Small electronics assemblers still drive their M2 case screws by hand. They miss screws, strip threads and lose time. They need a free-standing automatic screw-driving machine on a wheeled cabinet. One operator stands at its front and loads the next piece while the machine works on another. It moves between lines by hand and runs indoors beside packing benches, in light dust.

We are a specialist maker and sell through dealers, who repair on site with hand tools and ordinary spares. We plan 200 machines a year at a dealer price of about 13,000 dollars. We are a small machine-building shop: dedicated tooling may cost 20,000 dollars in all, and our four fitters can give each machine about 35 hours.

| Need | Target or limit |
|---|---|
| First work piece | 123.5 × 115.5 × 18 mm, corners rounded 8 mm, one of them bevelled 10 mm instead, with its ends rounded 7 mm; eight screws on a 3 × 3 grid of 50 mm pitch, the middle of the left side empty |
| Later work | up to 8 kg a piece; screw points over 130 × 200 mm |
| Screws | M2 × 4 pan head, cross recess; 0.10 to 0.25 N m |
| Axial force to bear at the screw | 60 N |
| Time per screw | at most 4 s |
| Repeatability | ±0.2 mm |
| Loading height | 700 to 900 mm |
| Floor space | 900 wide × 750 mm deep |
| Mass | at most 150 kg |
| Electricity | 230 V by IEC 60320 C14 inlet, 500 W |
| Air | 4 to 6 bar, 8 mm tube |
| Powered closing gaps at the loading side | at least 25 mm (ISO 13854) |
| Build cost | at most 5,500 dollars |

## Design

**What the work asks for**

1. *Load cases.* A table with fixture weighs about 4 kg, so with 8 kg of work a drive moves 12 kg. The bit must bear 60 N upward. Eight screws at 4 s leave half a minute to load the next piece, so loading must not stop the head.

**Loading one piece while another is worked**

2. *Two tables under a fixed bridge.* A single table would stand idle at every change. A bridge travelling over fixed work would pass over the operator's hands and need a drive on each side. So two tables run front to back, 320 mm apart, and one head crosses above them.

3. *The screw feeder stands between the tables.* The head then travels at most 225 mm from feeder to screw. The feeder is 124 mm wide and each table 168 mm, which leaves 14 mm on each side. X runs from -235 to +265 mm and covers both 130 mm fields. Each table has 300 mm of travel, with reserve beyond the 200 mm field.

4. *Height and frame.* The tabletop stands at 710 mm. Slide, saddle and fixture add 60 + 2 + 24 mm, so work lies at 796 mm. The frame is slotted aluminium profile with steel corner gussets. It needs no welding jig, and panels can be fixed anywhere along the slots. Castors with levelling pads carry it.

**Fast axes from one set of parts**

5. *Belts, not ball screws.* At 500 mm/s a 10 mm screw turns at 3,000 rpm, where a stepper has little torque left. A 24-tooth, 3 mm pitch pulley moves 72 mm a turn and needs 417 rpm without a reducer. A belt also costs less.

6. *One module for X and both Y axes.* A 120 mm wide extruded base holds two 15 mm rails, four carriages, a belt in a central trough and a motor behind. The 1.9 N m closed-loop stepper gives 1.9 / 0.01146 = 166 N at standstill. I count on about half at speed, 82 N. A laden table then accelerates at 82 / 12 = 6.8 m/s², before rotor inertia, and reaches 500 mm/s in about 18 mm. X moves roughly 6.4 kg and has more in hand.

7. *Stops.* A laden table at full speed carries ½ × 12 × 0.5² = 1.5 J. Polyurethane buffers on screwed blocks take it at both ends, by calculation in 4.3 mm at 670 N.

8. *Z without a brake.* Z uses a narrower 80 mm section with one rail and a 1.2 N m motor: 105 N at standstill, 52 N counted on at speed. Two long springs balance the head. Each has 81,000 × 1⁴ / (8 × 9³ × 120) = 0.116 N/mm, so together they pull 21 N at the top and 44 N at the bottom against some 24 N of weight. Without power the springs' 33 - 24 = 9 N to spare at the driving height should lift the head out of the work, to a little below its upper end; whether it overcomes the motor's detent torque and the rail's drag must be tested.

**Picking up and driving an M2 screw**

9. *Vacuum pick-up.* A 4 mm head on a screw 5.6 mm long can tumble in a blow-feed hose. A turntable feeder therefore presents each screw, and a nozzle with a 4.2 mm pocket sucks it up. This holds stainless screws too, which a magnetic bit would not.

10. *Bit and nozzle move separately.* They ride on two carriages of one rail. A 16 × 50 mm air cylinder moves the driver, and a spring lets the nozzle float 10 mm. At 2.6 bar the piston gives 201 mm² × 0.26 = 52 N; with the driver's weight of some 8 N the bit presses with 60 N. A 12 mm bore would need (60 - 8) / 113 mm² = 4.6 bar for that, more than the lowest supply. At 4 bar the cylinder lifts with 173 mm² × 0.4 = 69 N against the driver's weight.

11. *The stroke ends before the bit meets the screw.* A driver landing at 300 mm/s would hammer the first thread. It lands on a shock absorber, with the cylinder's cap as the final stop. Z then feeds the bit into the recess at 10 mm/s.

12. *Direct servo drive.* A 100 W servo gives 0.32 N m continuously, against 0.25 needed. Its encoder counts turns and its current indicates torque, so no clutch or reducer is needed. The last turn runs at 150 rpm.

**Fixtures the operator cannot load wrongly**

13. The nest has one bevelled corner and a 2 mm lead-in. A 5 mm air clamp pushes the work to the rear edge. A lid with eight funnels guides the nozzle; magnets hold it open at 98°, and a reed switch reports it shut. Nests and lids are phenolic laminate, which needs no dedicated tooling and is kind to mouldings.

**Making 200 a year**

- *Axis bases and covers:* 6063 extrusions. X and Y share one section, about 1.8 m a machine, which spreads its die. Milling is left to rail seats, motor pilots, holes, the X beam's ends and the ends of the covers' lips.
- *Saddles, plates, uprights, brackets:* 6061, milled. Castings would consume the tooling money. Internal corners have cutter radii, and most pieces need two set-ups.
- *Panels and recesses:* 1.5 mm steel, cut by laser, folded (the floor stays flat) and powder coated. The doors are punched with their louvres.
- *Pins, nozzle, coupling:* turned stainless steel. The vacuum chamber is turned aluminium.
- *Bought:* rails, motors, drives, cylinders, feeder, valves, castors and energy chains, all ordinary spares.
- *Long dowel pairs* use a round hole and a slot, but the nest's and the head plate's still lack the slot. The slot takes up ±0.5 mm between distant holes, so fitters need not align modules by gauge.

**Cables, air and stopping**

14. Lines to the carriage and the tables run in chains: one on the beam and one outside each table. The head's loom climbs a groove in the left upright. The stop button vents the driver and both clamps at once. The motor supply drops 0.15 s later; a laden table needs 0.5 / 6.8 = 0.07 s to brake.

**Order of assembly and service**

- Join posts and rails; fit floor, foot plates and castors.
- Push in the finished panels. Wire the backplate on the bench and lower it in from above.
- Lay the tabletop. Fit each Y module, then its belt, cover, table and fixture.
- Fit the feeder. Dowel the uprights to the beam on the bench and set the bridge down whole.
- Add X's drive and carriage, then Z, then the X cover and the head; lay the cables; hang the doors.
- For service, a Y belt's tension screw is reached through the button box with its face plate off. The X belt's is reached through the right upright.

**Check against the brief**

| Target | Verdict |
|---|---|
| First work piece | Met: pocket 124 × 116 × 18 mm, eight funnels; the depth leaves no play under the lid, so the buyer must state the work's height tolerance, and the pocket must be cut deeper by it |
| 8 kg; 130 × 200 mm | Met: 6.8 m/s² laden; X reaches at least 75 mm either side of each table's middle, Y over 100 mm; such work needs its own nest and lid |
| Screws and torque | Met for continuous torque, 0.32 N m; torque accuracy to be tested |
| 60 N axial | Met by calculation at rest: at 2.6 bar the driver gives way only at 52 + 8 = 60 N, and Z holds 60 + 13 from the nozzle + 20 from the springs = 93 N of 105. Whether Z can also feed the bit down against that load, and the driver's hard landing on the shock absorber, have to be tested. The servo's shaft takes the thrust too, and 40 mm servos are commonly allowed less than 60 N: the maker must confirm it, or the driver needs a thrust bearing |
| 4 s a screw | Met by calculation: two 225 mm moves at 400 mm/s take 1.1 s, picking and driving 2.0 s; 3.2 s with ramps, which leaves 0.8 s to wait for vacuum and feeder, both to be timed |
| ±0.2 mm | To be tested; one encoder count is 72 / 4,000 = 0.018 mm. Sideways the work can lie ±0.25 mm off in its pocket, so the nest needs a side pusher |
| Loading height | Met, 796 mm |
| Floor space | Met, about 820 × 665 mm with the loom, hinges, swung castors and the X chain's bend, which overhangs on the right when the head is there |
| 150 kg | Met by estimate, 125 kg; to be weighed |
| 230 V, 500 W | Met by calculation, by a C14 inlet: supplies of 350 + 60 W draw about 470 W at full load if they reach 87% efficiency; to be measured |
| Air 4 to 6 bar | Met: 69 N of lift at 4 bar, and the bit's thrust needs 2.6 bar; the inlet takes 8 mm tube |
| 25 mm gap | Missed at the end of travel: 8.5 mm between table and button box. Under power the controller stops the table at 25.5 mm, but no hardware keeps that limit. Each table's front stop must go 25 mm further back, and the controller's limit 10 mm: 8.5 + 25 = 33.5 mm, which leaves the buffer 8.5 mm to give, and Y still reaches over 100 mm. The run of the energy chains has to be worked out for it, and so has the room between the head and an open lid, which then stands further back |
| Light dust; moved by hand | Dust is open: the fan's grille and the louvres need filters, and the cooling must be worked out with them. Moving: 125 kg on four castors good for 250 kg each |
| Tooling, 35 hours, 5,500 dollars | Not costed, which must be done with the guard included; the shared extrusion, belts, stock profile and bench-built modules serve them |

Weak spots, all still open:

- No screen separates the operator from the moving head, and an open lid crosses its path. Only interlocks in the controller keep them apart, so the risk assessment must settle this. A clear guard must close off the feeder and whichever side is being worked, with safety switches that cut the motors if the head enters the open side or the table moves there. Its layout has to be worked out round the open lid and for how far the head and tables, which have no brakes, run on after the cut, and it will cost money and some loading time.
- X may move only with Z up. The nozzle then passes 22 mm above the hinge bars and 9 mm above the lid knobs, less 4 mm for a hanging screw. The controller's interlock must be proved.
- The balance springs' hooks see about 16.6 N × 4.5 mm / 0.098 mm³ = 760 MPa at the driving height, and 1,010 MPa at the bottom of travel, before any curvature factor. Their life must be worked out for the wire chosen, and tested.
- The driver hangs on a single carriage. How far the cylinder's 52 N, 38 mm beside the bit, tilts it is still to be calculated.

The model that follows has neither the guard nor the moved stops yet. I hold back its release until both are in and the open points above are settled.

design.py (build123d, millimetres) builds the pieces and their assembly, and ends with product, the parts list, where each made piece names the folder of its shop programs. Its other words: bodies: what moves as one, the first standing still; joins: how the copies of a body hold; joints: a tree, each at 0 in the pose drawn; stops: copies that meet at the end of a range; loops: pins that close a linkage; couples: gears, screws, belts and cables; springs: their two ends; cables: drawn only; order: each copy with the way it comes from, and how far; show: about six seconds of the product at work; carries: the load of its use; yearly: how many are made in a year; spec: the ratings, loads, sizes and flows of such a product; drives: what moves each axis; tools: tool points with their payload. Part 1 of 5:

FILE: design.py
"""Twin-table screw-driving gantry machine on a wheeled profile cabinet."""

import math
from collections import defaultdict
from contextlib import contextmanager, nullcontext
from functools import cache
from typing import NamedTuple

from build123d import *


UP, DOWN, LEFT, RIGHT, FRONT, REAR = (0, 0, 1), (0, 0, -1), (-1, 0, 0), (1, 0, 0), (0, -1, 0), (0, 1, 0)
BOTH = (-1, 1)
CUT = Mode.SUBTRACT

# Metric fasteners
PITCH = {3: 0.5, 4: 0.7, 5: 0.8, 6: 1, 8: 1.25, 12: 1.75}
CLEARANCE = {3: 3.4, 4: 4.5, 5: 5.5, 6: 6.6, 8: 9}
COUNTERBORE = {3: 6, 4: 8, 5: 9.5, 6: 11}
CAP_HEAD = {3: (5.5, 2.5), 4: (7, 3), 5: (8.5, 4), 6: (10, 5), 8: (13, 6)}  # ISO 4762: diameter, key
BUTTON_HEAD = {3: (5.7, 1.65), 4: (7.6, 2.2), 5: (9.5, 2.75), 6: (10.5, 3.3)}  # ISO 7380: diameter, height
SMALL_KEY = {3: 2, 4: 2.5, 5: 3, 6: 4, 8: 5}
SUNK_HEAD = 2.24  # ISO 10642: head over thread diameter
TAG_T = 0.8  # ring terminals
CONTACT_WASHER = (4.1, 14.2, 1.2)  # NF E 25-511 L; it spans a slot
DOWEL_GRIP = 0.02  # the hole that keeps a dowel is reamed so much under size
DOWEL_L, DOWEL_IN = {4: 12, 6: 16}, {4: 7, 6: 7.5}  # by diameter: length, and how deep it is pressed in
DOWEL_PLAY = 0.05  # holes and slots that slip over an ISO 2338 m6 dowel are cut so much over size, before anodising
DOWEL_SLOT, DOWEL_LEAD_IN = 1, 0.4  # a slot's straight flanks, and the chamfer at each mouth

# Cabinet
WIDTH, DEPTH = 750, 650
FRAME_Z, FRAME_H = 82, 620
PROFILE, POST = 40, 80
CORE = PROFILE / 2
SLOT_LIP = 4.5
SLOT = [(4.1, 0), (4.1, SLOT_LIP), (10.25, SLOT_LIP), (10.25, 7.5), (5.5, 12.25)]  # slot 8 of the 40 series: half width, depth
TABLE_T = 8
FRAME_TOP = FRAME_Z + FRAME_H
TOP = FRAME_TOP + TABLE_T
MID_Z = FRAME_Z + FRAME_H / 2
RAIL_Z = (FRAME_Z + CORE, FRAME_TOP - CORE)
LONG_RAIL, SHORT_RAIL, OPENING = WIDTH - 2 * POST, DEPTH - 2 * POST, FRAME_H - 2 * PROFILE
INNER_X, INNER_Y = WIDTH / 2 - PROFILE, DEPTH / 2 - PROFILE
POST_CORES = [(CORE, CORE), (-CORE, CORE), (CORE, -CORE)]
CROSS_RAIL_Y = (-130, 110)
ANGLE_LEG, ANGLE_W, ANGLE_T, ANGLE_HOLES = 75, 36, 3, (CORE, 3 * CORE)
GUSSET_LEG, GUSSET_ARM, GUSSET_KNEE = 115, 80, 15  # along the rail, along the post
GUSSET_POST_HOLES, GUSSET_RAIL_HOLES = [(CORE, 0), (CORE, 50)], [(3 * CORE, 0), (5 * CORE, 0)]
FOOT_T, FOOT_REACH, CASTOR_AT = 6, 52, (-CORE, -CORE)
CASTOR_H, CASTOR_D, CASTOR_WHEEL, CASTOR_TRAIL = FRAME_Z - FOOT_T, 74, 50, 38
CASTOR_TURNS = (140, 125, 140, 175)  # rear right, rear left, front left, front right
CASTOR_STUD = 15  # M12
PANEL_T, PANEL_RIM, PANEL_PLAY = 1.5, 30, 1
PANEL_H, PANEL_Z = OPENING - PANEL_PLAY, MID_Z - PANEL_PLAY / 2  # a panel stands on the lower rail; shims fill the play at its upper screws
FLOOR_SCREWS = [(sx * 200, sy * (INNER_Y + CORE)) for sx in BOTH for sy in BOTH] + [(s * (INNER_X + CORE), 0) for s in BOTH]
RIGHT_PANEL_SCREWS = [(s * 170, edge) for s in BOTH for edge in BOTH]  # along the panel, lower or upper rim
REAR_PANEL_SCREWS = [(s * 264, edge) for s in BOTH for edge in BOTH]  # beside the backplate
LEFT_PANEL_SCREWS = [(-200, -1), (75, -1), (10, 1), (222, 1)]
DOOR_GAP, DOOR_RIM = 1.5, 15
DOOR_W, DOOR_H = LONG_RAIL / 2 - 2 * DOOR_GAP, OPENING - 4
LOUVRE_L, LOUVRE_W, LOUVRE_H = 56, 10, 3
LOUVRE_PITCH, LOUVRE_COUNT, LOUVRE_FIELD = (69, 20), (3, 8), 150
HINGE_Z, HINGE_H, HINGE_LEAF, HINGE_T = 190, 50, 28, 5
HINGE_X, HINGE_Y = LONG_RAIL / 2 + 2, -DEPTH / 2 - HINGE_T
HINGE_HOLES = [(CORE - 2, s * 15) for s in BOTH]
MIDDLE_STRIP, END_STRIP = 2 * HINGE_Z - HINGE_H, (FRAME_H - HINGE_H) / 2 - HINGE_Z
HANDLE_X, HANDLE_W, HANDLE_H, HANDLE_BEZEL = 42, 50, 108, 5
CATCH_X = 40


class Recess(NamedTuple):
    """A pocket in the left panel: its middle, its clear size and its depth behind the panel."""
    y: float
    z: float
    width: float
    height: float
    depth: float


ISOLATOR_RECESS = Recess(-204, 620.5, 78, 78, 32)
REGULATOR_RECESS = Recess(-50, 315, 196, 212, 82)
INLET_RECESS = Recess(169, 175, 148, 102, 34)
ISOLATOR_HOLE = 22.5
REGULATOR_SCREWS, REGULATOR_BRACKET = [(s * 25, 45) for s in BOTH], 6
REGULATOR_OUT, REGULATOR_UP, HOSE_HOLE = 27, 4, 18  # the ports' axis from the back of the recess, and above its middle
DUMP_AT, DUMP_EARS, DUMP_PORT = (-195, 450), [(s * 28, 0) for s in BOTH], (36, 30)  # its ports from its middle, and from its back
BULKHEAD_AT, INLET_AT, PENDANT_AT = (-40, -25), (11, -9), (-39, 7)
INLET_CUTOUT = (20, 27.5)  # IEC 60320 C14, snap-in
LIVE_TAB, NEUTRAL_TAB, EARTH_TAB = (-2, -7, -24), (-2, 7, -24), (2, 0, -24)
LOOM_Z, LOOM_HOLE = 632, 40
VALVE_Y, VALVE_Z = -93, 611
VALVE_SCREWS = [(sx * 46, sy * 26) for sx in BOTH for sy in BOTH]
VALVE_PLACES = {"vacuum": -30, "clamp right": -10, "clamp left": 10, "stroke": 30}
VALVE_PORTS = {"vacuum": -8, "clamp right": 12, "clamp left": 12, "stroke": -8}  # push-in outlets
THRUST_PORT, THRUST_OUTLET = (VALVE_PLACES["stroke"], 12, 45), (18, 0, 16)  # the 5/2 valve's second outlet takes the thrust regulator
FAN_AT, FAN_SIZE = (0, 140), 120
FAN_SCREWS = [(sx * 52.5, sy * 52.5) for sx in BOTH for sy in BOTH]

# Backplate: places from its middle
BACKPLATE_W, BACKPLATE_H, BACKPLATE_T = 500, 610, 2
BACKPLATE_SCREWS = [(s * 195, z - MID_Z) for s in BOTH for z in RAIL_Z]
STEPPER_DRIVES = {"x": (-215, 110), "z": (-165, 110), "y left": (-115, 110), "y right": (-65, 110)}
SERVO_DRIVE_AT, BOARD_AT, DIN_AT = (0, 110), (135, 110), (0, -70)
MOTOR_SUPPLY_AT, FILTER_AT, EJECTOR_AT = (115, -210), (-80, -210), (-190, -210)
STEPPER_DRIVE_EARS, SERVO_DRIVE_EARS = [(0, s * 64) for s in BOTH], [(0, s * 82) for s in BOTH]
MOTOR_SUPPLY_EARS, FILTER_EARS = [(s * 114, 0) for s in BOTH], [(s * 32, 0) for s in BOTH]
EJECTOR_EARS, DIN_SCREWS = [(s * 17, 0) for s in BOTH], [(s * 215, 0) for s in BOTH]
UPPER_LANE, LOWER_LANE, LANE_END = 0, -136, 262  # the harness runs between the rows
HARNESS_RINGS = [(x, lane) for x in (-232, -30, 232) for lane in (UPPER_LANE, LOWER_LANE)]
CLINCH_HOLE, CLINCH_D = {3: 4.2, 4: 5.4, 5: 6.4}, {4: 7.9, 5: 8.7}  # self-clinching standoffs M3, and nuts M4 and M5
DIN_L, DIN_W, DIN_H = 450, 35, 7.5  # EN 60715 top-hat rail
DIN_PLACES = {"Earth bar": (-180,), "Breaker": (-130,), "Contactor": (-80, -30), "Safety relay": (15,), "Logic supply": (60,), "Terminal row": (145,)}
BOARD_W, BOARD_H, BOARD_T, BOARD_STANDOFF = 200, 130, 1.6, 10
BOARD_HOLES = [(x, s * 60) for x in (-95, 0, 95) for s in BOTH]
BOARD_ROWS = {(50, 13.5): ("home x", "home z", "home y left", "home y right", "start left", "clamp left", "start right", "clamp right",
                           "lid left", "lid right", "bit up", "bit seated", "presenter", "lamp"),
              (-50, 16): ("pendant", "vacuum", "drive x", "drive z", "drive y left", "drive y right", "air", "servo", "safety", "valves", "fan", "supply")}  # height, pitch
BOARD_PLUGS = {name: (pitch * (k - (len(row) - 1) / 2), y) for (y, pitch), row in BOARD_ROWS.items() for k, name in enumerate(row)}  # keyed JST XH headers; the supply's is a VH

# Belt modules. In a module's own frame x runs from the motor to the idler, and z from its back to its cover.
RAIL_W, RAIL_H, RAIL_PITCH, RAIL_SINK = 15, 10, 40, 4.5  # miniature profile rail 15
BLOCK_L, BLOCK_W, BLOCK_H = 42, 32, 16
BLOCK_HOLES = [(sx * 10, sy * 12.5) for sx in BOTH for sy in BOTH]
SADDLE_L, SADDLE_T, CHEEK_T, CHEEK_SCREW, BLOCK_AT = 90, 14, 8, 32, 22.5
FLOOR_T, TROUGH_W = 6, 39
COVER_T, COVER_LIP, LIP_GAP, END_T = 2.5, 7, 0.5, 10
TEETH, BELT_PITCH, BELT_W, BELT_Z = 24, 3, 9, 18  # HTD 3M
BELT_R = TEETH * BELT_PITCH / math.tau
BELT_BACK, BELT_LAND, BELT_TIP = 0.8, -0.38, -1.53  # from the pitch line
PULLEY_W, PULLEY_FLANGE, PULLEY_HUB = 12.7, 26, 7.5
MOTOR_SIDE, MOTOR_PILOT, MOTOR_SHAFT, ENCODER_L = 56.4, 38.1, 8, 18  # NEMA 23
MOTOR_HOLES = [(sx * 23.57, sy * 23.57) for sx in BOTH for sy in BOTH]
LONG_STACK, SHORT_STACK = 76, 56
PILOT_PLAY, LEAD_IN = 0.1, 0.5
IDLER_INSET, FORK_W, FORK_TAIL, FORK_TOP = 40, TROUGH_W - 0.6, 12.5, 30  # the trough guides the fork
FORK_LOCKS = [(29.5, s * 11) for s in BOTH]  # on both sides of the tension screw
IDLER_BORE, BEARING_W, IDLER_SPACER, IDLER_PLAY = 8, 5, 1, 0.15  # 688 bearings
TENSION_SEAT = 5.6  # the tension screw's head, beyond the end of the base
HANGER_L, HANGER_T, HANGER_SEAT, HANGER_TOP = 36, 6.7, 13, 38
HANGER_Y = -BELT_R - BELT_BACK - HANGER_T / 2
HANGER_SCREWS = [(s * 4, HANGER_Y) for s in BOTH]
CLAMP_Y, CLAMP_W = -6.5, BELT_W + 12
CLAMP_SCREWS = [(sx * 14, BELT_Z + sz * (BELT_W / 2 + 2.5)) for sx in BOTH for sz in BOTH]
BUMPER_D, BUMPER_L, BUMPER_Z = 10, 15, 22
END_STOP, END_STOP_ASIDE, END_STOP_SCREWS = (24, 10, 29), 13, [(11.5, 0), (19.5, 0)]
SENSOR_AHEAD, SENSOR_EAR, FLAG_SCREWS = 23, 9.5, (8, 15)


class Section(NamedTuple):
    """The cross-section of a module."""
    width: float
    height: float
    wall: float  # top of the side walls
    seat: float  # the rails' seats
    rails: tuple
    belt: float  # middle of the trough, the motor and the idler
    chambers: tuple
    end_screws: tuple
    cover_screw: float
    grooves: tuple


class Module(NamedTuple):
    """A module: its length, and along it the motor, the saddle's home, and the saddle as drawn."""
    section: Section
    length: float
    end: float
    motor: float
    home: float
    stroke: float
    saddle: float
    mounts: tuple

    @property
    def idler(self):
        return self.length / 2 - IDLER_INSET

    @property
    def rail_length(self):
        return self.stroke + SADDLE_L + 10

    @property
    def rail_middle(self):
        return self.home + self.stroke / 2

    @property
    def sensor(self):
        return self.home - SADDLE_L / 2 - SENSOR_AHEAD, self.section.rails[-1]

    @property
    def lead_hole(self):
        return self.sensor[0] - 25, self.sensor[1] + 6

    @property
    def end_stops(self):
        s, reach = self.section, (self.stroke + SADDLE_L) / 2 + BUMPER_L
        return [frame((self.rail_middle + e * reach, s.rails[-1] + END_STOP_ASIDE, s.seat + 1), UP, (e, 0, 0)) for e in BOTH]

    @property
    def dowels(self):
        return [(x, self.section.belt) for x, _ in (self.mounts[0], self.mounts[-1])]

    @property
    def cover_screws(self):
        return [(sx * (self.length + self.end) / 2, sy * self.section.cover_screw) for sx in BOTH for sy in BOTH]


WIDE = Section(120, 60, 43, 22, (-36, 36), 0, ((-49, -30), (30, 49)), ((-54, 11), (-25, 11), (25, 11), (54, 11)), 40,
               (*range(-55, -39, 3), *range(-9, 10, 3), *range(40, 56, 3)))
NARROW = Section(80, 70, 45, 31, (18.5,), -10, ((18, 35),), ((-34.5, 22), (14, 22)), 20, tuple(range(-8, 9, 4)))
UPRIGHT_T = 25
X_AXIS = Module(WIDE, WIDTH - 2 * UPRIGHT_T, UPRIGHT_T, -305, -235, 500, 265, ())
Y_AXIS = Module(WIDE, 566, END_T, -225, -147, 300, 153, tuple((x, s * 11) for x in (-170, 20, 210) for s in BOTH))
Z_AXIS = Module(NARROW, 350, END_T, -144, -72, 100, -32, tuple((x, NARROW.belt + s * 11) for x in (22, 112) for s in BOTH))

# Two soft springs over the Z belt pull 21 N at the top and 44 N at the bottom
ANCHOR_D, ANCHOR_L, ANCHOR_EYE = 4, 10, 7.5
TAIL_REACH, TAIL_W, TAIL_T = 136, 20, 3  # from the saddle's middle to the lower anchors
TAIL_SCREWS = [(x, NARROW.belt) for x in (22, 38)]
BALANCE_YS, BALANCE_Z = [NARROW.belt + s * 5.5 for s in BOTH], NARROW.seat + BLOCK_H - TAIL_T - ANCHOR_EYE
BALANCE_TOP = ANCHOR_L - Z_AXIS.length / 2
BALANCE_SPRING = {"wire": 1, "outer": 10, "active_coils": 120, "free_length": 136, "fitted_length": Z_AXIS.saddle + TAIL_REACH - ANCHOR_D / 2 - BALANCE_TOP}

# Bridge
BRIDGE_Y, BEAM_Z = 178, 1051
BEAM_BACK, BEAM_TOP = BRIDGE_Y + WIDE.height / 2, BEAM_Z + WIDE.width / 2
UPRIGHT_FOOT, UPRIGHT_WAIST, UPRIGHT_W = 140, 92, 106
UPRIGHT_TOE, UPRIGHT_KNEE, UPRIGHT_SCREWS = 23, 105, (-60, 60)
UPRIGHT_DOWELS, BEAM_DOWELS = (-26, 26), [(s * 38, 18) for s in BOTH]
GROOVE_W, GROOVE_D, GROOVE_START = 26, 16, 4
BRANCH_Z = 983  # the beam's own cables leave the groove here
BEAM_EARTH = (-260, 11)  # under the beam, from its middle and its back
STRIP_W, STRIP_START, STRIP_T = 50, 42, 1
STRIP_SCREWS = [(s * 20, z) for s in BOTH for z in (55, 145, 260, 380)]
CARRIAGE_T = 8
HEAD_X, Z_MIDDLE = X_AXIS.saddle, 1118
Z_BACK = BEAM_BACK - WIDE.height - 2 - CARRIAGE_T
TRAY_X, TRAY_Y, TRAY_T = (-342, 372), (170, 276), 3
TRAY_LIP_X, TRAY_LIP = -278, 18
TRAY_SCREWS = [(x, BEAM_BACK - 11) for x in (-300, -100, 100, 300)]
LAMP_AT, LAMP_D, LAMP_STEM, LAMP_STEM_L = (-309, 245), 50, 20, 10
LAMP_LEVELS = (136, 193, 210)  # tops of the body, the lens and the cap
PANEL_NUTS = {12: (15, 3), 16: (19, 3), LAMP_STEM: (24, 5)}  # across flats, and height
ARM_T = 3

# Head: x and y from the bit's axis, z from the floor
PLATE_BACK = Z_BACK - NARROW.height - 2
PLATE_FRONT = PLATE_BACK - 8
SLIDER_Y = PLATE_FRONT - BLOCK_H
PLATE_W, PLATE_TOP, PLATE_STEP, PLATE_BOTTOM, TONGUE_W = 98, 1195, 1054, 985, 36
SPARE_HOLES = (1166, 1134, 1102, 1086)
HEAD_RAIL_Z, DRIVER_BLOCK_Z, NOZZLE_BLOCK_Z = 1088, 1083, 1018
STROKE, FLOAT = 50, 10
SHELF_Z, SERVO_Z, BRACKET_TOP, BRACKET_LEG = 1056, 1069, 1098, 8.5
SERVO_SIDE, SERVO_L, SERVO_ENCODER, SERVO_PILOT = 40, 52, 21, 30  # 40 mm servo flange
SERVO_HOLES = [(s * 23 * math.sqrt(0.5), -s * 23 * math.sqrt(0.5)) for s in BOTH]
CYLINDER_AT, CYLINDER_Z, CYLINDER_PORTS, MOUNT_T = (38, 38), 1146, (6, 89), 9  # ISO 6432, 16 x 50
CYLINDER_BORE, BARREL_D, SWITCH_L, SWITCH_W, SWITCH_OUT, SWITCH_LEAD = 16, 17.4, 22, 5, 16, 14
PISTON_MAGNET, SWITCH_POINT = 25, 5  # over the shoulder with the rod out; a switch senses this far behind its tip
CYLINDER_SWITCHES = {"bit seated": (0, 85, UP), "bit up": (STROKE, 60, DOWN)}  # stroke, angle from the ports, and the way the lead leaves
MOUNT_SCREWS = [(x, CYLINDER_Z - MOUNT_T / 2) for x in (30, 44)]
POST_AT, STOP_TOP = (-37, 37), 1076
STOP_SCREWS = [(POST_AT[0], PLATE_STEP + 5.5), (POST_AT[0], STOP_TOP - 5.5)]
ABSORBER_START, ABSORBER_END = 8, 67  # its thread, over the stop block: set to keep 1 mm of its stroke when the cylinder is at its end
BUFFER_ARM_T = 10
BUFFER_ARM_SCREWS = [(s * 5, SLIDER_Y - BRACKET_LEG / 2) for s in BOTH]
GUIDE_LIP = 1.5  # bracket and slider each lie against the same side of their guide blocks
SLIDER_T, YOKE_Z, YOKE_SEAT = 10, 999, 1011
NOZZLE_SPRING = {"wire": 0.8, "outer": 7.5, "active_coils": 26, "free_length": 52, "fitted_length": PLATE_STEP - YOKE_SEAT}
HOLDER_Z, HOLDER_TOP, HOLDER_BORE = 970, 982, 24
HOLDER_SCREWS, HOLDER_DOWELS = ([(s * x, SLIDER_Y - SLIDER_T / 2) for s in BOTH] for x in (5.5, 13.5))
NOSE_W, NOSE_Y, NOSE_SLIT, NOSE_SUNK = 20, -29, 1, 4
NOSE_SCREW = (-22, (HOLDER_Z + HOLDER_TOP) / 2)
GLAND_TOP, GLAND_BOTTOM, GLAND_THREAD, VACUUM_PORT = HOLDER_TOP + 2, HOLDER_Z - 12, 9, 8
GLAND_SEAL, NOZZLE_SEAL = (HOLDER_BORE, 1.5), (8, 1)  # O-rings: bore, cord
BUSH_D, BUSH_L, BUSH_SEAT = 8, 8, (8.5, 8.2)  # the bit's bush floats in its seat
KEEPER_AT, KEEPER_WASHER = (-7.5, 0), (3.2, 9, 0.8)  # ISO 7093
CHAMBER_D, CHAMBER_Z, STEM_Z, NOZZLE_Z = 30, 915, 875, 824
BIT_Z = NOZZLE_Z + 2  # at the end of its stroke the bit is still inside the nozzle
COUPLING_Z, COUPLING_L, COUPLING_D, CHUCK_L = 1031, 24, 15, 20
HALF_MOON = 0.5  # the bit's driving flat, from its axis
COUPLING_SCREWS = ((5, 2.5), (19, 3.5))  # height, and the flat's distance from the axis

# Tables and fixtures: a fixture's origin is the middle of its saddle's top
TABLE_X, Y_MIDDLE = 160, 25
TABLE_Y, TABLE_Z = Y_MIDDLE - Y_AXIS.saddle, TOP + WIDE.height + 2
DECK_W, DECK_Y, DECK_T = 168, (-132, 129), 12
NEST_W, NEST_Y, NEST_TOP = 150, (-117, 100), 42
POCKET_Y, POCKET_SIZE, POCKET_FLOOR = 33, (124, 116), 24
POCKET_KEY, POCKET_LEAD_IN = 10, 2  # one odd corner lets the work in one way only
FINGER_W, FINGER_DEPTH = 64, 18  # room to grip the work by its front and rear edge
NEST_SCREWS, NEST_SEAT = [(s * 45, y) for s in BOTH for y in (-80, 70)], DECK_T + 5.5
NEST_WASHER = (6.4, 18, 1.6)  # ISO 7093
NEST_DOWELS = [(s * 58, -50) for s in BOTH]
LID_W, LID_Y, LID_T = 160, (-127, 116), 10
LID_HOLES = [(x, POCKET_Y + y) for x in (-50, 0, 50) for y in (-50, 0, 50) if (x, y) != (-50, 0)]
PIVOT_Y, PIVOT_Z, LUG_W = LID_Y[1] - LID_T / 2, NEST_TOP + LID_T / 2, 10
PIN_D, PIN_SHOULDER, PIN_THREAD, LID_PLAY = 4, 10, 7, 0.2
LUG_X = LID_W / 2 + LID_PLAY - PIN_SHOULDER - LUG_W / 2
BAR_T, BAR_TOP = 10, 68
BAR_EDGE = (DECK_Y[1] - BAR_T - PIVOT_Y, BAR_TOP - PIVOT_Z)  # the open lid leans here, past its centre
LID_OPEN = round(math.degrees(math.atan2(*BAR_EDGE) + math.acos(LID_T / 2 / math.hypot(*BAR_EDGE))), 1)
BAR_SCREWS = [(s * x, y) for s in BOTH for x, y in ((40, DECK_Y[1] - BAR_T / 2), (LUG_X, PIVOT_Y))]
HOLD_MAGNET, HOLD_X, HOLD_ARM, HOLD_SKIN = (12, 8), 38, 13, 1  # two pairs of magnets keep the lid open against 2.6 N at its knob
KNOB_Y, KNOB_STEM = -117, 11
SIDE_BAR, SIDE_BAR_Z, SIDE_BAR_SCREW = (116, 12, 6), 33, 46
LID_CATCH_X, LID_CATCH_SCREWS = 50, (23, 32)
CLAMP_Z, CLAMP_L, CLAMP_STROKE = DECK_T + 18, 36, 5
CLAMP_CYLINDER_SCREWS = [(s * 15, NEST_Y[0] + CLAMP_L / 2) for s in BOTH]
PUSHER_Y = (NEST_Y[0] + CLAMP_L + 4, POCKET_Y - POCKET_SIZE[1] / 2 - 1)
Y_ARM_SCREWS = [(77, -112), (77, -72)]
BOX_W, BOX_D, BOX_H, BOX_Y, BOX_SLOPE, BOX_PLATE_T = 120, 55, 53, -296, 15, 2
BUTTON_PITCH, BUTTON_HOLE, STOP_TRAVEL = 36, 16.2, 3
BOX_PLATE_SCREWS = [(sx * 55, sy * 22) for sx in BOTH for sy in BOTH]
BOX_SCREWS, BOX_LEAD = [(s * 55, 20) for s in BOTH], 17.5
FINGER_GAP = 25  # ISO 13854; a table stops so far from its button box
PRESENTER_W, PRESENTER_Y, PRESENTER_FACE = 124, (-8, 196), 70
PRESENTER_H, PRESENTER_STEP, RISER_POST, RISER_T = 160, 83, 35, 10
PRESENTER_Z = TOP + RISER_POST + RISER_T
RISER_POSTS = [(s * 50, y) for s in BOTH for y in (-20, 208)]
PRESENTER_SCREWS = [(s * 45, y) for s in BOTH for y in (15, 175)]
TABLE_SCREWS = [(sx * (INNER_X + CORE), sy * (INNER_Y + CORE)) for sx in (-1, 0, 1) for sy in (-1, 0, 1) if sx or sy] + [(0, y) for y in CROSS_RAIL_Y]


class Chain(NamedTuple):
    """An energy chain. In its own frame x runs from the fixed pin toward the bend, and z up from that pin."""
    pitch: float
    height: float
    width: float
    wall: float
    radius: float
    links: int
    still: int  # links that never leave the floor
    end: float  # the moving pin, as drawn
    bracket: float

    @property
    def screws(self):
        return [(-self.bracket + 6, s * (self.width / 2 - self.wall - 3.5)) for s in BOTH]


X_CHAIN = Chain(47, 32, 50, 5, 55, 15, 5, 530, 38)
Y_CHAIN = Chain(25, 15, 27, 3, 22, 23, 12, 440, 25)
X_CHAIN_AT = (-185, 243, BEAM_TOP + TRAY_T + X_CHAIN.height / 2)
Y_CHAIN_X, Y_CHAIN_Y = 289, 205
X_ARM_Z = X_CHAIN_AT[2] + 2 * X_CHAIN.radius - X_CHAIN.height / 2
X_ARM_SCREWS = [(x, X_ARM_Z - 16) for x in (4, 31)]
TABLE_GROMMETS = [(-Y_CHAIN_X, 255), (Y_CHAIN_X, 255), (0, 250)]
GROMMET_HOLE = 16
TABLE_EARTH, FRAME_EARTH, FLOOR_EARTH = (0, 190), (-30, CROSS_RAIL_Y[1]), (-160, 120)
SIDE_EARTH, REAR_EARTH = (190, 380), (278, 230)  # along the panel, and above the floor


# ---------------------------------------------------------------- Features

class Drilling(NamedTuple):
    """A hole as the shop needs it. Its mouth is the origin of `at`, and it runs down that frame's z."""
    at: Location
    d: float
    depth: float
    through: bool
    pitch: float
    reamed: bool
    counterbore: tuple
    countersink: float
    flat: bool


DRILLINGS, DOWEL_SLOTS, FOLDS = [], [], []  # the holes, slots and folds of the pieces built so far
RUN_ON = 0.1  # a drill goes so many diameters deeper than its reamer
HANGING = (Align.CENTER, Align.CENTER, Align.MAX)


def frame(origin, z=UP, x=None):
    return Plane(origin, x_dir=x, z_dir=z).location


def on_z(points, z, way=UP):
    return [frame((x, y, z), way) for x, y in points]


def on_y(points, y, way=FRONT):
    return [frame((x, y, z), way) for x, z in points]


def on_x(points, x, way=RIGHT):
    return [frame((x, y, z), way) for y, z in points]


def about(centre, points):
    return [(centre[0] + x, centre[1] + y) for x, y in points]


def block(x0, x1, y0, y1, z0, z1, mode=Mode.ADD):
    with Locations(((x0 + x1) / 2, (y0 + y1) / 2, (z0 + z1) / 2)):
        Box(abs(x1 - x0), abs(y1 - y0), abs(z1 - z0), mode=mode)


def rod(d, start, way, length, mode=Mode.ADD):
    with Locations(frame(start, way)):
        Cylinder(d / 2, length, align=(Align.CENTER, Align.CENTER, Align.MIN), mode=mode)


def outline(corners):
    """A face through corners (x, y) or (x, y, radius)."""
    points = [c[:2] for c in corners]
    if sum(a[0] * b[1] - a[1] * b[0] for a, b in zip(points, points[1:] + points[:1])) < 0:
        points.reverse()
    with BuildSketch(mode=Mode.PRIVATE) as shape:
        Polygon(*points, align=None)
        for x, y, *radius in corners:
            if radius:
                fillet(shape.vertices().sort_by_distance((x, y, 0))[0], radius[0])
    return shape.sketch


def prism(corners, start, end, plane=Plane.XY, mode=Mode.ADD):
    extrude(plane.offset(start) * outline(corners), amount=end - start, dir=plane.z_dir, mode=mode)


def rectangle(x0, x1, y0, y1, *radius):
    return [(x0, y0, *radius), (x1, y0, *radius), (x1, y1, *radius), (x0, y1, *radius)]


def centred(width, height, *radius, at=(0, 0)):
    return rectangle(at[0] - width / 2, at[0] + width / 2, at[1] - height / 2, at[1] + height / 2, *radius)


def hexagon(flats, z0, z1, mode=Mode.ADD, plane=Plane.XY):
    r = flats / math.sqrt(3)
    prism([(r * math.cos(k * math.pi / 3), r * math.sin(k * math.pi / 3)) for k in range(6)], z0, z1, plane, mode)


def turned(corners, mode=Mode.ADD, at=Location()):
    """Revolves corners (radius, z) about the z of `at`."""
    revolve(at * (Plane.XZ * outline(corners)), Axis.Z.located(at), mode=mode)


def drill(places, d, depth, through=True, pitch=0, reamed=False, counterbore=(), countersink=0, flat=False):
    DRILLINGS.extend(Drilling(at, d, depth, through, pitch, reamed, counterbore, countersink, flat) for at in places)
    with Locations(*places):
        Cylinder(d / 2, depth, align=HANGING, mode=CUT)
        if pitch and not through:  # the tap drill runs on under the thread
            Cylinder((d - pitch) / 2, depth + 2 * pitch, align=HANGING, mode=CUT)
        elif not (through or flat):  # the drill's point stays
            r, full = d / 2 - 0.1 * reamed, depth + RUN_ON * d * reamed
            Cylinder(r, full, align=HANGING, mode=CUT)
            with Locations((0, 0, -full)):
                Cone(0.2, r, 0.6 * (r - 0.2), align=HANGING, mode=CUT)
        if counterbore:
            Cylinder(counterbore[0] / 2, counterbore[1], align=HANGING, mode=CUT)
        if countersink:
            Cone(d / 2, countersink / 2, (countersink - d) / 2, align=HANGING, mode=CUT)


def tapped(places, m, depth, through=False):
    drill(places, m, depth, through, pitch=PITCH[m])


def pilot_bore(places, spigot, depth):
    drill(places, spigot + PILOT_PLAY, depth, countersink=spigot + PILOT_PLAY + 2 * LEAD_IN)


def dowel_holes(places, d, depth, through=True, play=DOWEL_PLAY):
    drill(places, d + play, depth, through, reamed=True, countersink=d + play + 2 * DOWEL_LEAD_IN)


def dowel_slot(width):
    with BuildSketch(mode=Mode.PRIVATE) as slot:
        SlotCenterToCenter(DOWEL_SLOT, width)
    return slot.sketch


def hole_and_slot(places, d, depth):
    """The first dowel locates the piece in a reamed hole; the second clocks it in a slot that points at the first."""
    first, second = places
    at, width = frame(second.position, Plane(second).z_dir, first.position - second.position), d + DOWEL_PLAY
    dowel_holes([first], d, depth)
    DOWEL_SLOTS.append((at, width, depth))
    extrude(at * dowel_slot(width), amount=-depth, mode=CUT)
    extrude(at * dowel_slot(width + 2 * DOWEL_LEAD_IN), amount=-DOWEL_LEAD_IN, taper=45, mode=CUT)


def dowel_seats(places, d, through=0):
    """The holes that keep dowels: blind, or through a plate of that thickness."""
    drill(places, d - DOWEL_GRIP, through or DOWEL_IN[d], bool(through), reamed=True, countersink=d + 2 * DOWEL_LEAD_IN)


def magnet_seats(places, d, depth):
    drill(places, d + 0.1, depth, through=False, flat=True)


def cleared(places, m, depth):
    drill(places, CLEARANCE[m], depth)


def counterbored(places, m, depth, sunk):
    drill(places, CLEARANCE[m], depth, counterbore=(COUNTERBORE[m], sunk))


def countersunk(places, m, depth):
    drill(places, CLEARANCE[m], depth, countersink=SUNK_HEAD * m)


def flange(a, b, height, t, way=1):
    """Folds a flange up (1) or down (-1), at a radius of one thickness, from a sheet on z = 0 that lies left of a-b."""
    FOLDS.append((a, b, way))
    along = Vector(b) - Vector(a)
    out = along.normalized().cross(Vector(UP))
    corners = [(0, -t / 2), (2 * t, -t / 2), (2 * t, height - t / 2), (t, height - t / 2), (t, 1.5 * t), (0, 1.5 * t)]
    with BuildSketch(mode=Mode.PRIVATE) as section:
        add(outline([(x, way * y) for x, y in corners]))
        with Locations((t, way * t / 2)):
            Rectangle(2 * t, 2 * t, mode=CUT)
        with BuildSketch():
            with Locations((0, way * 1.5 * t)):
                Circle(2 * t)
                Circle(t, mode=CUT)
            with Locations((t, way * t / 2)):
                Rectangle(2 * t, 2 * t, mode=Mode.INTERSECT)
    extrude(Plane((*b, t / 2), x_dir=out, z_dir=-along) * section.sketch, amount=along.length, dir=-along.normalized())


def tray(width, height, rim, t, way=1):
    """A sheet with all four edges folded; the sizes are outside."""
    corners = centred(width - 4 * t, height - 4 * t)
    prism(corners, 0, t)
    for a, b in zip(corners, corners[1:] + corners[:1]):
        flange(a, b, rim, t, way)


def extruded(section, start, end, plane=Plane.YZ):
    outside, voids = section
    prism(outside, start, end, plane)
    for void in voids:
        prism(void, start, end, plane, CUT)


def ring(bore, d, height):
    with BuildPart() as part:
        turned(rectangle(bore / 2, d / 2, 0, height))
    return part.part


# ---------------------------------------------------------------- Standard parts

def shank(m, length):
    return [(0, -length), (0.39 * m, -length), (m / 2, 0.12 * m - length)]


def make_cap_screw(m, length):
    head, key = CAP_HEAD[m]
    with BuildPart() as screw:
        turned([*shank(m, length), (m / 2, 0), (head / 2, 0), (head / 2, 0.9 * m), (0.45 * head, m), (0, m)])
        hexagon(key, 0.45 * m, m, CUT)
    return screw.part


def make_button_screw(m, length):
    head, high = BUTTON_HEAD[m]
    with BuildPart() as screw:
        turned([*shank(m, length), (m / 2, 0), (head / 2, 0), (head / 2, 0.15 * high), (0.45 * head, 0.4 * high), (0.24 * head, high), (0, high)])
        hexagon(SMALL_KEY[m], 0.4 * high, high, CUT)
    return screw.part


def make_countersunk_screw(m, length):
    head = SUNK_HEAD * m
    with BuildPart() as screw:
        turned([*shank(m, length), (m / 2, (m - head) / 2), (head / 2, 0), (0, 0)])
        hexagon(SMALL_KEY[m], -0.44 * m, 0, CUT)
    return screw.part


def make_set_screw():
    with BuildPart() as screw:
        turned([*shank(4, 4), (2, 0), (0, 0)])
        hexagon(2, -1.5, 0, CUT)
    return screw.part


def make_nut(m, flats, height):
    with BuildPart() as nut:
        hexagon(flats, 0, height)
        Hole(m / 2)
    return nut.part


def make_lock_nut(m, flats, body, height):
    with BuildPart() as nut:
        hexagon(flats, 0, body)
        turned([(0, body), (0.47 * flats, body), (0.4 * flats, height), (0, height)])
        Hole(m / 2)
    return nut.part


def make_clinch_nut(m):
    neck, r = CLINCH_HOLE[m] / 2, CLINCH_D[m] / 2
    with BuildPart() as nut:
        turned([(m / 2, -0.9), (neck, -0.9), (neck, 0), (r, 0), (r, 2), (m / 2, 2)])
    return nut.part


def make_o_ring(bore, cord):
    with BuildPart() as seal:
        Torus((bore + cord) / 2, cord / 2)
    return seal.part


def make_magnet(d, height):
    with BuildPart() as magnet:
        rod(d, (0, 0, 0), UP, height)
    return magnet.part


def make_dowel(d):
    with BuildPart() as pin:
        rod(d, (0, 0, 0), UP, DOWEL_L[d])
        chamfer(pin.edges().filter_by(GeomType.CIRCLE), d / 10)
    return pin.part


def make_hammer_nut(m):
    """For slot 8 of the 40 series; the slot runs along x, and the shoulders lie on z = 0."""
    with BuildPart() as nut:
        prism([(-9.5, 0), (-9.5, -2.5), (-7, -5), (7, -5), (9.5, -2.5), (9.5, 0)], -3.9, 3.9, Plane.YZ)
        prism([(-3.9, -9.5, 3.5), (3.9, -9.5), (3.9, 9.5, 3.5), (-3.9, 9.5)], -5, 0, mode=Mode.INTERSECT)
        prism([(-3.9, -3.9, 3.5), (3.9, -3.9), (3.9, 3.9, 3.5), (-3.9, 3.9)], 0, 2.2)
        turned(rectangle(3.2, 3.8, SLOT_LIP - SLOT[-1][1], -5))
        Hole(m / 2)
    return nut.part


def make_standoff(m, flats, length, stud):
    with BuildPart() as standoff:
        hexagon(flats, 0, length)
        rod(m, (0, 0, 0), DOWN, stud)
        rod(m, (0, 0, length), DOWN, 2 * m, CUT)
    return standoff.part


def make_grommet(hole, panel):
    r = hole / 2
    bore = 0.8 * r
    with BuildPart() as grommet:
        turned([(bore, 2), (r + 3, 2, 1), (r + 3, 0), (r, 0), (r, -panel), (r + 2, -panel), (r + 2, -panel - 2, 1), (bore, -panel - 2)])
    return grommet.part


def make_weld_stud():
    with BuildPart() as stud:
        turned([(0, 0), (4, 0), (4, 1), (2, 1), (2, 8), (0, 8)])
    return stud.part


def make_earth_tag():
    """A ring terminal; the wire enters from +x."""
    with BuildPart() as tag:
        prism([(-4, -4, 3.9), (9, -4, 2), (9, 4, 2), (-4, 4, 3.9)], 0, TAG_T)
        rod(4.4, (7, 0, 2.4), RIGHT, 11)
        Hole(2.15)
    return tag.part


def make_elbow():
    """Miniature push-in elbow, M5; the 4 mm tube enters from +x."""
    with BuildPart() as elbow:
        rod(5, (0, 0, 0), DOWN, 3.5)
        hexagon(7, 0, 3)
        rod(8, (0, 0, 3), UP, 10)
        rod(7.6, (0, 0, 8.5), RIGHT, 15)
        rod(9, (15, 0, 8.5), RIGHT, 2)
        rod(4, (5, 0, 8.5), RIGHT, 12, CUT)
        rod(2, (0, 0, 8.5), RIGHT, 5, CUT)
        rod(2.5, (0, 0, -3.5), UP, 13.5, CUT)
    return elbow.part


def make_throttle_elbow():
    """An elbow that lets air into the cylinder freely, and out past a needle with a lock nut."""
    with BuildPart() as throttle:
        add(make_elbow())
        hexagon(6, 13, 15)
        turned([(0, 15), (1.5, 15), (1.5, 19), (2.5, 19), (2.5, 23), (0, 23)])
    return throttle.part


# ---------------------------------------------------------------- Cabinet

def slot(mouth, outward):
    """The corners of a T-slot, anticlockwise about the profile."""
    (x, y), (nx, ny) = mouth, outward
    return [(x - ny * w - nx * d, y + nx * w - ny * d) for w, d in [(-w, d) for w, d in SLOT] + SLOT[::-1]]


def core_hole(d, at=(0, 0)):
    """A round core as sixteen corners"""
    return [(at[0] + d / 2 * math.cos(k * math.pi / 8), at[1] + d / 2 * math.sin(k * math.pi / 8)) for k in range(16)]


def rail_section():
    outside, voids = [], [core_hole(6.8)]
    for nx, ny in ((1, 0), (0, 1), (-1, 0), (0, -1)):
        outside += [*slot((CORE * nx, CORE * ny), (nx, ny)), (CORE * (nx - ny), CORE * (nx + ny), 1.5)]
        voids.append(centred(5.5, 5.5, at=(15.25 * (nx - ny), 15.25 * (nx + ny))))
    return outside, voids


def post_section():
    """An L of three 40 mm cells, the outer one a quarter round; the origin is the inner corner."""
    p = PROFILE
    outside = [(0, 0), *slot((0, -CORE), (-1, 0)), (0, -p, 1.5), *slot((CORE, -p), (0, -1)), (p, -p, 1.5), *slot((p, -CORE), (1, 0)), (p, p, p),
               *slot((-CORE, p), (0, 1)), (-p, p, 1.5), *slot((-p, CORE), (-1, 0)), (-p, 0, 1.5), *slot((-CORE, 0), (0, -1))]
    chamber = [(2.5, -7), (12.5, -7), (16, -13), (24, -13), (27.5, -7), (37.5, -7), (37.5, 14, 36), (27.5, 25), (25, 22.5), (25.5, 17.5), (22.5, 14.5), (17.5, 15), (2.5, 0)]
    voids = [core_hole(5, at) for at in POST_CORES] + [chamber, [(y, x, *r) for x, y, *r in chamber]]
    voids += [centred(5.5, 5.5, at=at) for c in (4.75, 35.25) for at in ((c, -35.25), (-35.25, c))]
    return outside, voids


def make_corner_post():
    with BuildPart() as post:
        extruded(post_section(), 0, FRAME_H, Plane.XY)
        tapped(on_z(POST_CORES, 0, DOWN) + on_z(POST_CORES[:1], FRAME_H), 6, 16)
    return post.part


def frame_rail(length):
    with BuildPart() as rail:
        extruded(rail_section(), -length / 2, length / 2)
    return rail.part


def make_long_rail():
    return frame_rail(LONG_RAIL)


def make_short_rail():
    return frame_rail(SHORT_RAIL)


def make_cross_rail():
    return frame_rail(2 * INNER_X)


def make_slot_strip(length):
    """Lies on the profile's face, z = 0, and hooks behind the slot's lips."""
    half = [(5, 0.7), (5, 0), (4.05, 0), (4.05, -SLOT_LIP), (4.5, -SLOT_LIP), (3.8, -6), (3.2, -6), (3.2, -0.2)]
    with BuildPart() as strip:
        prism(half + [(-y, z) for y, z in half[::-1]], -length / 2, length / 2, Plane.YZ)
    return strip.part


def make_frame_angle():
    with BuildPart() as angle:
        block(2 * ANGLE_T, ANGLE_LEG, -ANGLE_W / 2, ANGLE_W / 2, 0, ANGLE_T)
        flange((2 * ANGLE_T, ANGLE_W / 2), (2 * ANGLE_T, -ANGLE_W / 2), ANGLE_LEG, ANGLE_T)
        cleared(on_z([(h, 0) for h in ANGLE_HOLES], ANGLE_T) + on_x([(0, h) for h in ANGLE_HOLES], ANGLE_T), 6, ANGLE_T)
    return angle.part


def gusset_seats():
    """The screw seats of each leg. The posts' slots run along y, and the rails' away from the fold."""
    holes = [(*at, True) for at in GUSSET_POST_HOLES] + [(*at, False) for at in GUSSET_RAIL_HOLES]
    return ([frame((along, y, ANGLE_T), UP, REAR if in_post else RIGHT) for along, y, in_post in holes],
            [frame((ANGLE_T, y, along), RIGHT, REAR if in_post else UP) for along, y, in_post in holes])


def make_corner_gusset():
    """Each leg lies in a face of the cabinet, with two screws in the post and two in a rail."""
    near, far, edge = -ANGLE_W / 2, GUSSET_ARM - ANGLE_W / 2, CORE + ANGLE_W / 2
    notch = [(edge, far), (edge, GUSSET_KNEE - near), (edge + GUSSET_KNEE, -near), (GUSSET_LEG, -near), (GUSSET_LEG, far)]
    with BuildPart() as gusset:
        block(2 * ANGLE_T, GUSSET_LEG, near, far, 0, ANGLE_T)
        flange((2 * ANGLE_T, far), (2 * ANGLE_T, near), GUSSET_LEG, ANGLE_T)
        prism(notch, 0, ANGLE_T, mode=CUT)
        prism([(y, along) for along, y in notch], 0, ANGLE_T, Plane.YZ, CUT)
        for seats in gusset_seats():
            cleared(seats, 6, ANGLE_T)
    return gusset.part


def make_foot_plate():
    r = PROFILE - 3
    with BuildPart() as plate:
        prism([(-FOOT_REACH, -FOOT_REACH, 3), (r, -FOOT_REACH, 3), (r, r, r), (-FOOT_REACH, r, 3)], 0, FOOT_T)
        countersunk(on_z(POST_CORES, 0, DOWN), 6, FOOT_T)
        tapped(on_z([CASTOR_AT], 0, DOWN), 12, FOOT_T, through=True)
    return plate.part


def make_castor_stem():
    """The swivel's upper race, with its stud."""
    with BuildPart() as stem:
        rod(CASTOR_D - 12, (0, 0, CASTOR_H), DOWN, 5.9)
        rod(20, (0, 0, CASTOR_H), DOWN, 16)
        rod(12, (0, 0, CASTOR_H), UP, CASTOR_STUD)
    return stem.part


def make_castor_body():
    r, axle = CASTOR_D / 2, CASTOR_WHEEL / 2
    with BuildPart() as body:
        turned([(0, 20), (r, 20, 2), (r, 62, 8), (r - 6, CASTOR_H - 6), (10.05, CASTOR_H - 6), (10.05, CASTOR_H - 16), (0, CASTOR_H - 16)])
        prism([(10, 22), (28, 22), (CASTOR_TRAIL - 5, axle - 11), (CASTOR_TRAIL + 16, axle - 11, 11), (29, 66), (10, 66)], -25, 25, Plane.XZ)
        rod(8, (CASTOR_TRAIL, -26.5, axle), REAR, 53)
        block(11, 70, -13, 13, 0, 53, CUT)
        rod(56, (0, 0, 0), UP, 53, CUT)
        block(-22, 17, -r, r, 38, 53, CUT)  # windows for the thumb wheel
        rod(8, (CASTOR_TRAIL, -19, axle), REAR, 38)
    return body.part


def make_castor_wheel():
    with BuildPart() as wheel:
        turned([(4.05, -12.5), (CASTOR_WHEEL / 2, -12.5, 3), (CASTOR_WHEEL / 2, 12.5, 3), (4.05, 12.5)], at=frame((CASTOR_TRAIL, 0, CASTOR_WHEEL / 2), REAR))
    return wheel.part


def make_castor_pad():
    """The levelling pad with its spindle and thumb wheel."""
    with BuildPart() as pad:
        turned([(0, 10), (18, 10, 2), (18, 20), (6, 24), (6, 41), (22, 41), (22, 53), (0, 53)], at=Pos(-5, 0, 0))
    return pad.part


def make_tabletop():
    with BuildPart() as top:
        prism(centred(WIDTH, DEPTH, PROFILE), 0, TABLE_T)
        countersunk(on_z(TABLE_SCREWS, TABLE_T), 6, TABLE_T)
        tapped(on_z(RISER_POSTS, TABLE_T), 6, TABLE_T, through=True)
        drill(on_z(TABLE_GROMMETS, TABLE_T), GROMMET_HOLE, TABLE_T)
        tapped(on_z([TABLE_EARTH], TABLE_T), 4, TABLE_T, through=True)
        for side in BOTH:
            x, upright = side * TABLE_X, side * (WIDTH - UPRIGHT_T) / 2
            prism(centred(62, 62, 7, at=(x, Y_MIDDLE - Y_AXIS.motor)), 0, TABLE_T, mode=CUT)  # the Y motor hangs through
            tapped(on_z([(x + v, Y_MIDDLE - u) for u, v in Y_AXIS.mounts], TABLE_T), 5, TABLE_T, through=True)
            tapped(on_z([(side * Y_CHAIN_X + v, Y_CHAIN_Y - u) for u, v in Y_CHAIN.screws], TABLE_T), 3, TABLE_T, through=True)
            drill(on_z([(x + Y_AXIS.lead_hole[1], Y_MIDDLE - Y_AXIS.lead_hole[0]), (x, BOX_Y + BOX_LEAD)], TABLE_T), 11, TABLE_T, countersink=12)
            drill(on_z([(x + HANGER_Y, Y_MIDDLE - Y_AXIS.home)], TABLE_T), 16, TABLE_T)  # a key reaches the belt hanger
            cleared(on_z(about((x, BOX_Y), BOX_SCREWS), TABLE_T), 4, TABLE_T)
            dowel_seats(on_z([(x + v, Y_MIDDLE - u) for u, v in Y_AXIS.dowels], TABLE_T), 4, TABLE_T)
            dowel_seats(on_z([(upright, BRIDGE_Y + y) for y in UPRIGHT_DOWELS], TABLE_T), 6, TABLE_T)
            tapped(on_z([(upright, BRIDGE_Y + y) for y in UPRIGHT_SCREWS], TABLE_T), 8, TABLE_T, through=True)
    return top.part


def make_floor_panel():
    x, y, notch = WIDTH / 2 - 8, DEPTH / 2 - 8, PROFILE + FOOT_REACH - 7
    with BuildPart() as floor:
        block(-x, x, notch - y, y - notch, 0, PANEL_T)
        block(notch - x, x - notch, -y, y, 0, PANEL_T)
        cleared(on_z(FLOOR_SCREWS, PANEL_T), 5, PANEL_T)
    return floor.part

def rim_seats(screws):
    """Screw seats inside a panel's upper and lower rim, over the rails' slots."""
    return [frame((x, edge * (PANEL_H / 2 - PANEL_T), CORE), (0, -edge, 0), RIGHT) for x, edge in screws]


def make_panel_shim():
    with BuildPart() as shim:
        prism(centred(16, 24, 1), 0, PANEL_PLAY)
        prism(rectangle(-2.75, 2.75, -20, 2.75, 2.7), 0, PANEL_PLAY, mode=CUT)
    return shim.part


def make_rear_panel():
    with BuildPart() as panel:
        tray(LONG_RAIL - PANEL_PLAY, PANEL_H, PANEL_RIM, PANEL_T)
        cleared(rim_seats(REAR_PANEL_SCREWS), 5, PANEL_T)
    return panel.part


def make_right_panel():
    with BuildPart() as panel:
        tray(SHORT_RAIL - PANEL_PLAY, PANEL_H, PANEL_RIM, PANEL_T)
        cleared(rim_seats(RIGHT_PANEL_SCREWS), 5, PANEL_T)
        cleared(on_z(about(FAN_AT, FAN_SCREWS), PANEL_T), 4, PANEL_T)
        with BuildSketch():  # the fan's grille
            for y in range(-45, 46, 9):
                with Locations((FAN_AT[0], FAN_AT[1] + y)):
                    SlotOverall(round(2 * math.sqrt(56 ** 2 - y ** 2)), 5)
        extrude(amount=PANEL_T, mode=CUT)
    return panel.part


def make_left_panel():
    x, y = (SHORT_RAIL - PANEL_PLAY) / 2 - 2 * PANEL_T, PANEL_H / 2 - 2 * PANEL_T
    upper = (ISOLATOR_RECESS.y + ISOLATOR_RECESS.width / 2, ISOLATOR_RECESS.z - PANEL_Z - ISOLATOR_RECESS.height / 2)
    lower = (INLET_RECESS.y - INLET_RECESS.width / 2, INLET_RECESS.z - PANEL_Z + INLET_RECESS.height / 2)
    with BuildPart() as panel:
        prism([(-x, -y), (lower[0], -y), lower, (x, lower[1]), (x, y), (upper[0], y), upper, (-x, upper[1])], 0, PANEL_T)
        flange((-x, -y), (lower[0] - 2, -y), PANEL_RIM, PANEL_T)
        flange((x, lower[1] + 2), (x, y), PANEL_RIM, PANEL_T)
        flange((x, y), (upper[0] + 2, y), PANEL_RIM, PANEL_T)
        flange((-x, upper[1] - 2), (-x, -y), PANEL_RIM, PANEL_T)
        prism(centred(REGULATOR_RECESS.width, REGULATOR_RECESS.height, at=(REGULATOR_RECESS.y, REGULATOR_RECESS.z - PANEL_Z)), 0, PANEL_T, mode=CUT)
        drill(on_z([(BRIDGE_Y, LOOM_Z - PANEL_Z)], PANEL_T), LOOM_HOLE, PANEL_T)
        cleared(on_z(about((VALVE_Y, VALVE_Z - PANEL_Z), VALVE_SCREWS), PANEL_T), 3, PANEL_T)
        cleared(rim_seats(LEFT_PANEL_SCREWS), 5, PANEL_T)
    return panel.part


def recess_tray(recess):
    tray(recess.width + 2 * PANEL_T, recess.height + 2 * PANEL_T, recess.depth, PANEL_T)


def make_isolator_recess():
    with BuildPart() as recess:
        recess_tray(ISOLATOR_RECESS)
        rod(ISOLATOR_HOLE, (0, 0, 0), UP, PANEL_T, CUT)
        block(-ISOLATOR_KEY[0] / 2, ISOLATOR_KEY[0] / 2, 0, ISOLATOR_KEY[1], 0, PANEL_T, CUT)
    return recess.part


HOSE_WAYS = [frame((s * REGULATOR_RECESS.width / 2, REGULATOR_UP, PANEL_T + REGULATOR_OUT), (-s, 0, 0)) for s in BOTH]


def make_regulator_recess():
    with BuildPart() as recess:
        recess_tray(REGULATOR_RECESS)
        drill(on_z(about((0, REGULATOR_UP), REGULATOR_SCREWS), PANEL_T), CLINCH_HOLE[5], PANEL_T)
        drill(HOSE_WAYS, HOSE_HOLE, PANEL_T)
    return recess.part


def make_inlet_recess():
    with BuildPart() as recess:
        recess_tray(INLET_RECESS)
        drill(on_z([BULKHEAD_AT], PANEL_T), 16.2, PANEL_T)
        drill(on_z([PENDANT_AT], PANEL_T), 12.2, PANEL_T)
        prism(centred(*INLET_CUTOUT, at=INLET_AT), 0, PANEL_T, mode=CUT)
    return recess.part


def louvre_hood(drop):
    """The room under a louvre's outer face, lowered by `drop`."""
    half, base = LOUVRE_L / 2, PANEL_T - drop
    with BuildPart(mode=Mode.PRIVATE) as hood:
        prism([(-LOUVRE_W / 2, base), (LOUVRE_W / 2, base), (-LOUVRE_W / 2, base + LOUVRE_H)], -half, half, Plane.YZ)
        prism([(-half, base), (half, base), (half - LOUVRE_H, base + LOUVRE_H), (LOUVRE_H - half, base + LOUVRE_H)], -LOUVRE_W, LOUVRE_W, Plane.XZ, Mode.INTERSECT)
    return hood.part


def door(side):
    """The outside looks along +z; the hinges are at that side."""
    middle = LONG_RAIL / 4
    with BuildPart() as leaf:
        tray(DOOR_W, DOOR_H, DOOR_RIM, PANEL_T, -1)
        prism(centred(HANDLE_W - 2 * HANDLE_BEZEL, HANDLE_H - 2 * HANDLE_BEZEL, at=(side * (HANDLE_X - middle), 0)), 0, PANEL_T, mode=CUT)
        cleared(on_z([(side * (HINGE_X - x - middle), s * HINGE_Z + y) for s in BOTH for x, y in HINGE_HOLES], PANEL_T), 5, PANEL_T)
        for hood, mode in ((louvre_hood(0), Mode.ADD), (louvre_hood(PANEL_T), CUT)):
            with Locations((0, -LOUVRE_FIELD), (0, LOUVRE_FIELD)), GridLocations(*LOUVRE_PITCH, *LOUVRE_COUNT):
                add(hood, mode=mode)
    return leaf.part


def make_left_door():
    return door(-1)


def make_right_door():
    return door(1)


def hinge_leaf(side, knuckles):
    """The pin lies along y; the leaf lies on z = -HINGE_T."""
    prism([(side * (HINGE_T + 0.3), -HINGE_H / 2), (side * HINGE_LEAF, -HINGE_H / 2, 3), (side * HINGE_LEAF, HINGE_H / 2, 3), (side * (HINGE_T + 0.3), HINGE_H / 2)], -HINGE_T, 0)
    for start, end in knuckles:
        rod(2 * HINGE_T - 0.4, (0, start, 0), REAR, end - start)
        block(0, side * 2 * HINGE_T, start, end, 0.5 - HINGE_T, 0)
    countersunk(on_z([(side * x, y) for x, y in HINGE_HOLES], 0), 5, HINGE_T)


def make_hinge_post_leaf():
    with BuildPart() as leaf:
        hinge_leaf(1, [(-HINGE_H / 2, -10.1), (10.1, HINGE_H / 2)])
        rod(4, (0, -HINGE_H / 2, 0), REAR, HINGE_H)
    return leaf.part


def make_hinge_door_leaf():
    with BuildPart() as leaf:
        hinge_leaf(-1, [(-10, 10)])
        rod(4.1, (0, -HINGE_H / 2, 0), REAR, HINGE_H, CUT)
    return leaf.part


def snap_barbs(width, length):
    """Two barbs behind the panel, on a body of that width."""
    for s in BOTH:
        prism([(s * (width / 2 - 0.5), -PANEL_T), (s * (width / 2 + 0.5), -PANEL_T), (s * (width / 2 - 0.5), -8)], -length / 2, length / 2, Plane.XZ)


def make_door_handle():
    width, height = HANDLE_W - 2 * HANDLE_BEZEL, HANDLE_H - 2 * HANDLE_BEZEL
    with BuildPart() as handle:
        prism(centred(HANDLE_W, HANDLE_H, 7), 0, 2.5)
        chamfer(handle.edges().group_by(Axis.Z)[-1], 1)
        prism(centred(width - 0.2, height - 0.2, 2), -16, 0)
        snap_barbs(width, 30)
        prism(centred(width - 3.2, height - 3.2, 3), -14.5, 2.5, mode=CUT)
        block(-width / 2, -6, -height / 2, height / 2, 0.5, 2.5)  # finger lip
    return handle.part


def make_door_catch():
    """Hangs under the top rail's slot, and reaches round the door's rim to its sheet."""
    with BuildPart() as catch:
        block(-20, 20, -4, 8, -14, 0)
        block(-20, 20, PANEL_T - CORE, 0, -14, -6)
        cleared(on_z([(s * 12, 0) for s in BOTH], 0), 5, 14)
    return catch.part


ISOLATOR_NECK, ISOLATOR_KEY = 22, (3.2, 12.85)  # IEC 60947-5-1 hole D22 with its keyway: width, reach


def make_isolator_switch():
    with BuildPart() as switch:
        prism(centred(48, 48, 4), -55, -PANEL_T)
        rod(ISOLATOR_NECK, (0, 0, -PANEL_T), UP, PANEL_T + 4)
        block(-1.5, 1.5, 0, ISOLATOR_KEY[1] - 0.3, -PANEL_T, -0.2)
        rod(9.1, (0, 0, 4), DOWN, 40, CUT)
    return switch.part


def make_isolator_shaft():
    with BuildPart() as shaft:
        rod(9, (0, 0, 4.3), DOWN, 40)
        prism(centred(6, 6), 4.3, 18)
    return shaft.part


def make_isolator_knob():
    with BuildPart() as knob:
        turned([(0, 4.3), (32, 4.3), (31, 14, 2), (0, 14)])
        prism([(-28, -7, 4), (28, -5, 4), (28, 5, 4), (-28, 7, 4)], 14, 22)
        rod(ISOLATOR_NECK + 4, (0, 0, 4), UP, 5, CUT)
        prism(centred(5.96, 5.96), 4, 19, mode=CUT)  # tight on the 6 mm square
        for s in BOTH:  # padlock holes
            rod(8, (0, s * 21, 6), UP, 8, CUT)
    return knob.part


def make_air_bulkhead():
    with BuildPart() as fitting:
        rod(14, (0, 0, -18), UP, 34)
        rod(16, (0, 0, 0), DOWN, 10)
        hexagon(19, 0, 5)
        Hole(4)
    return fitting.part


def make_pendant_socket():
    with BuildPart() as socket:
        turned([(0, -14), (5, -14), (5, -8), (6, -8), (6, 0), (8, 0), (8, 2), (4.5, 2), (4.5, -4), (0, -4)])
    return socket.part


def make_mains_inlet():
    width, height = INLET_CUTOUT
    with BuildPart() as inlet:
        prism(centred(24, 31, 1.5), 0, 3)
        prism(centred(width - 0.2, height - 0.2), -16, 0)
        snap_barbs(width, 8)
        prism([(-8, -12), (4, -12), (8, -8), (8, 8), (4, 12), (-8, 12)], -14, 3, mode=CUT)
        for x, y, z in (LIVE_TAB, NEUTRAL_TAB, EARTH_TAB):
            block(x - 2, x + 2, y - 1, y + 1, z, -1)
    return inlet.part
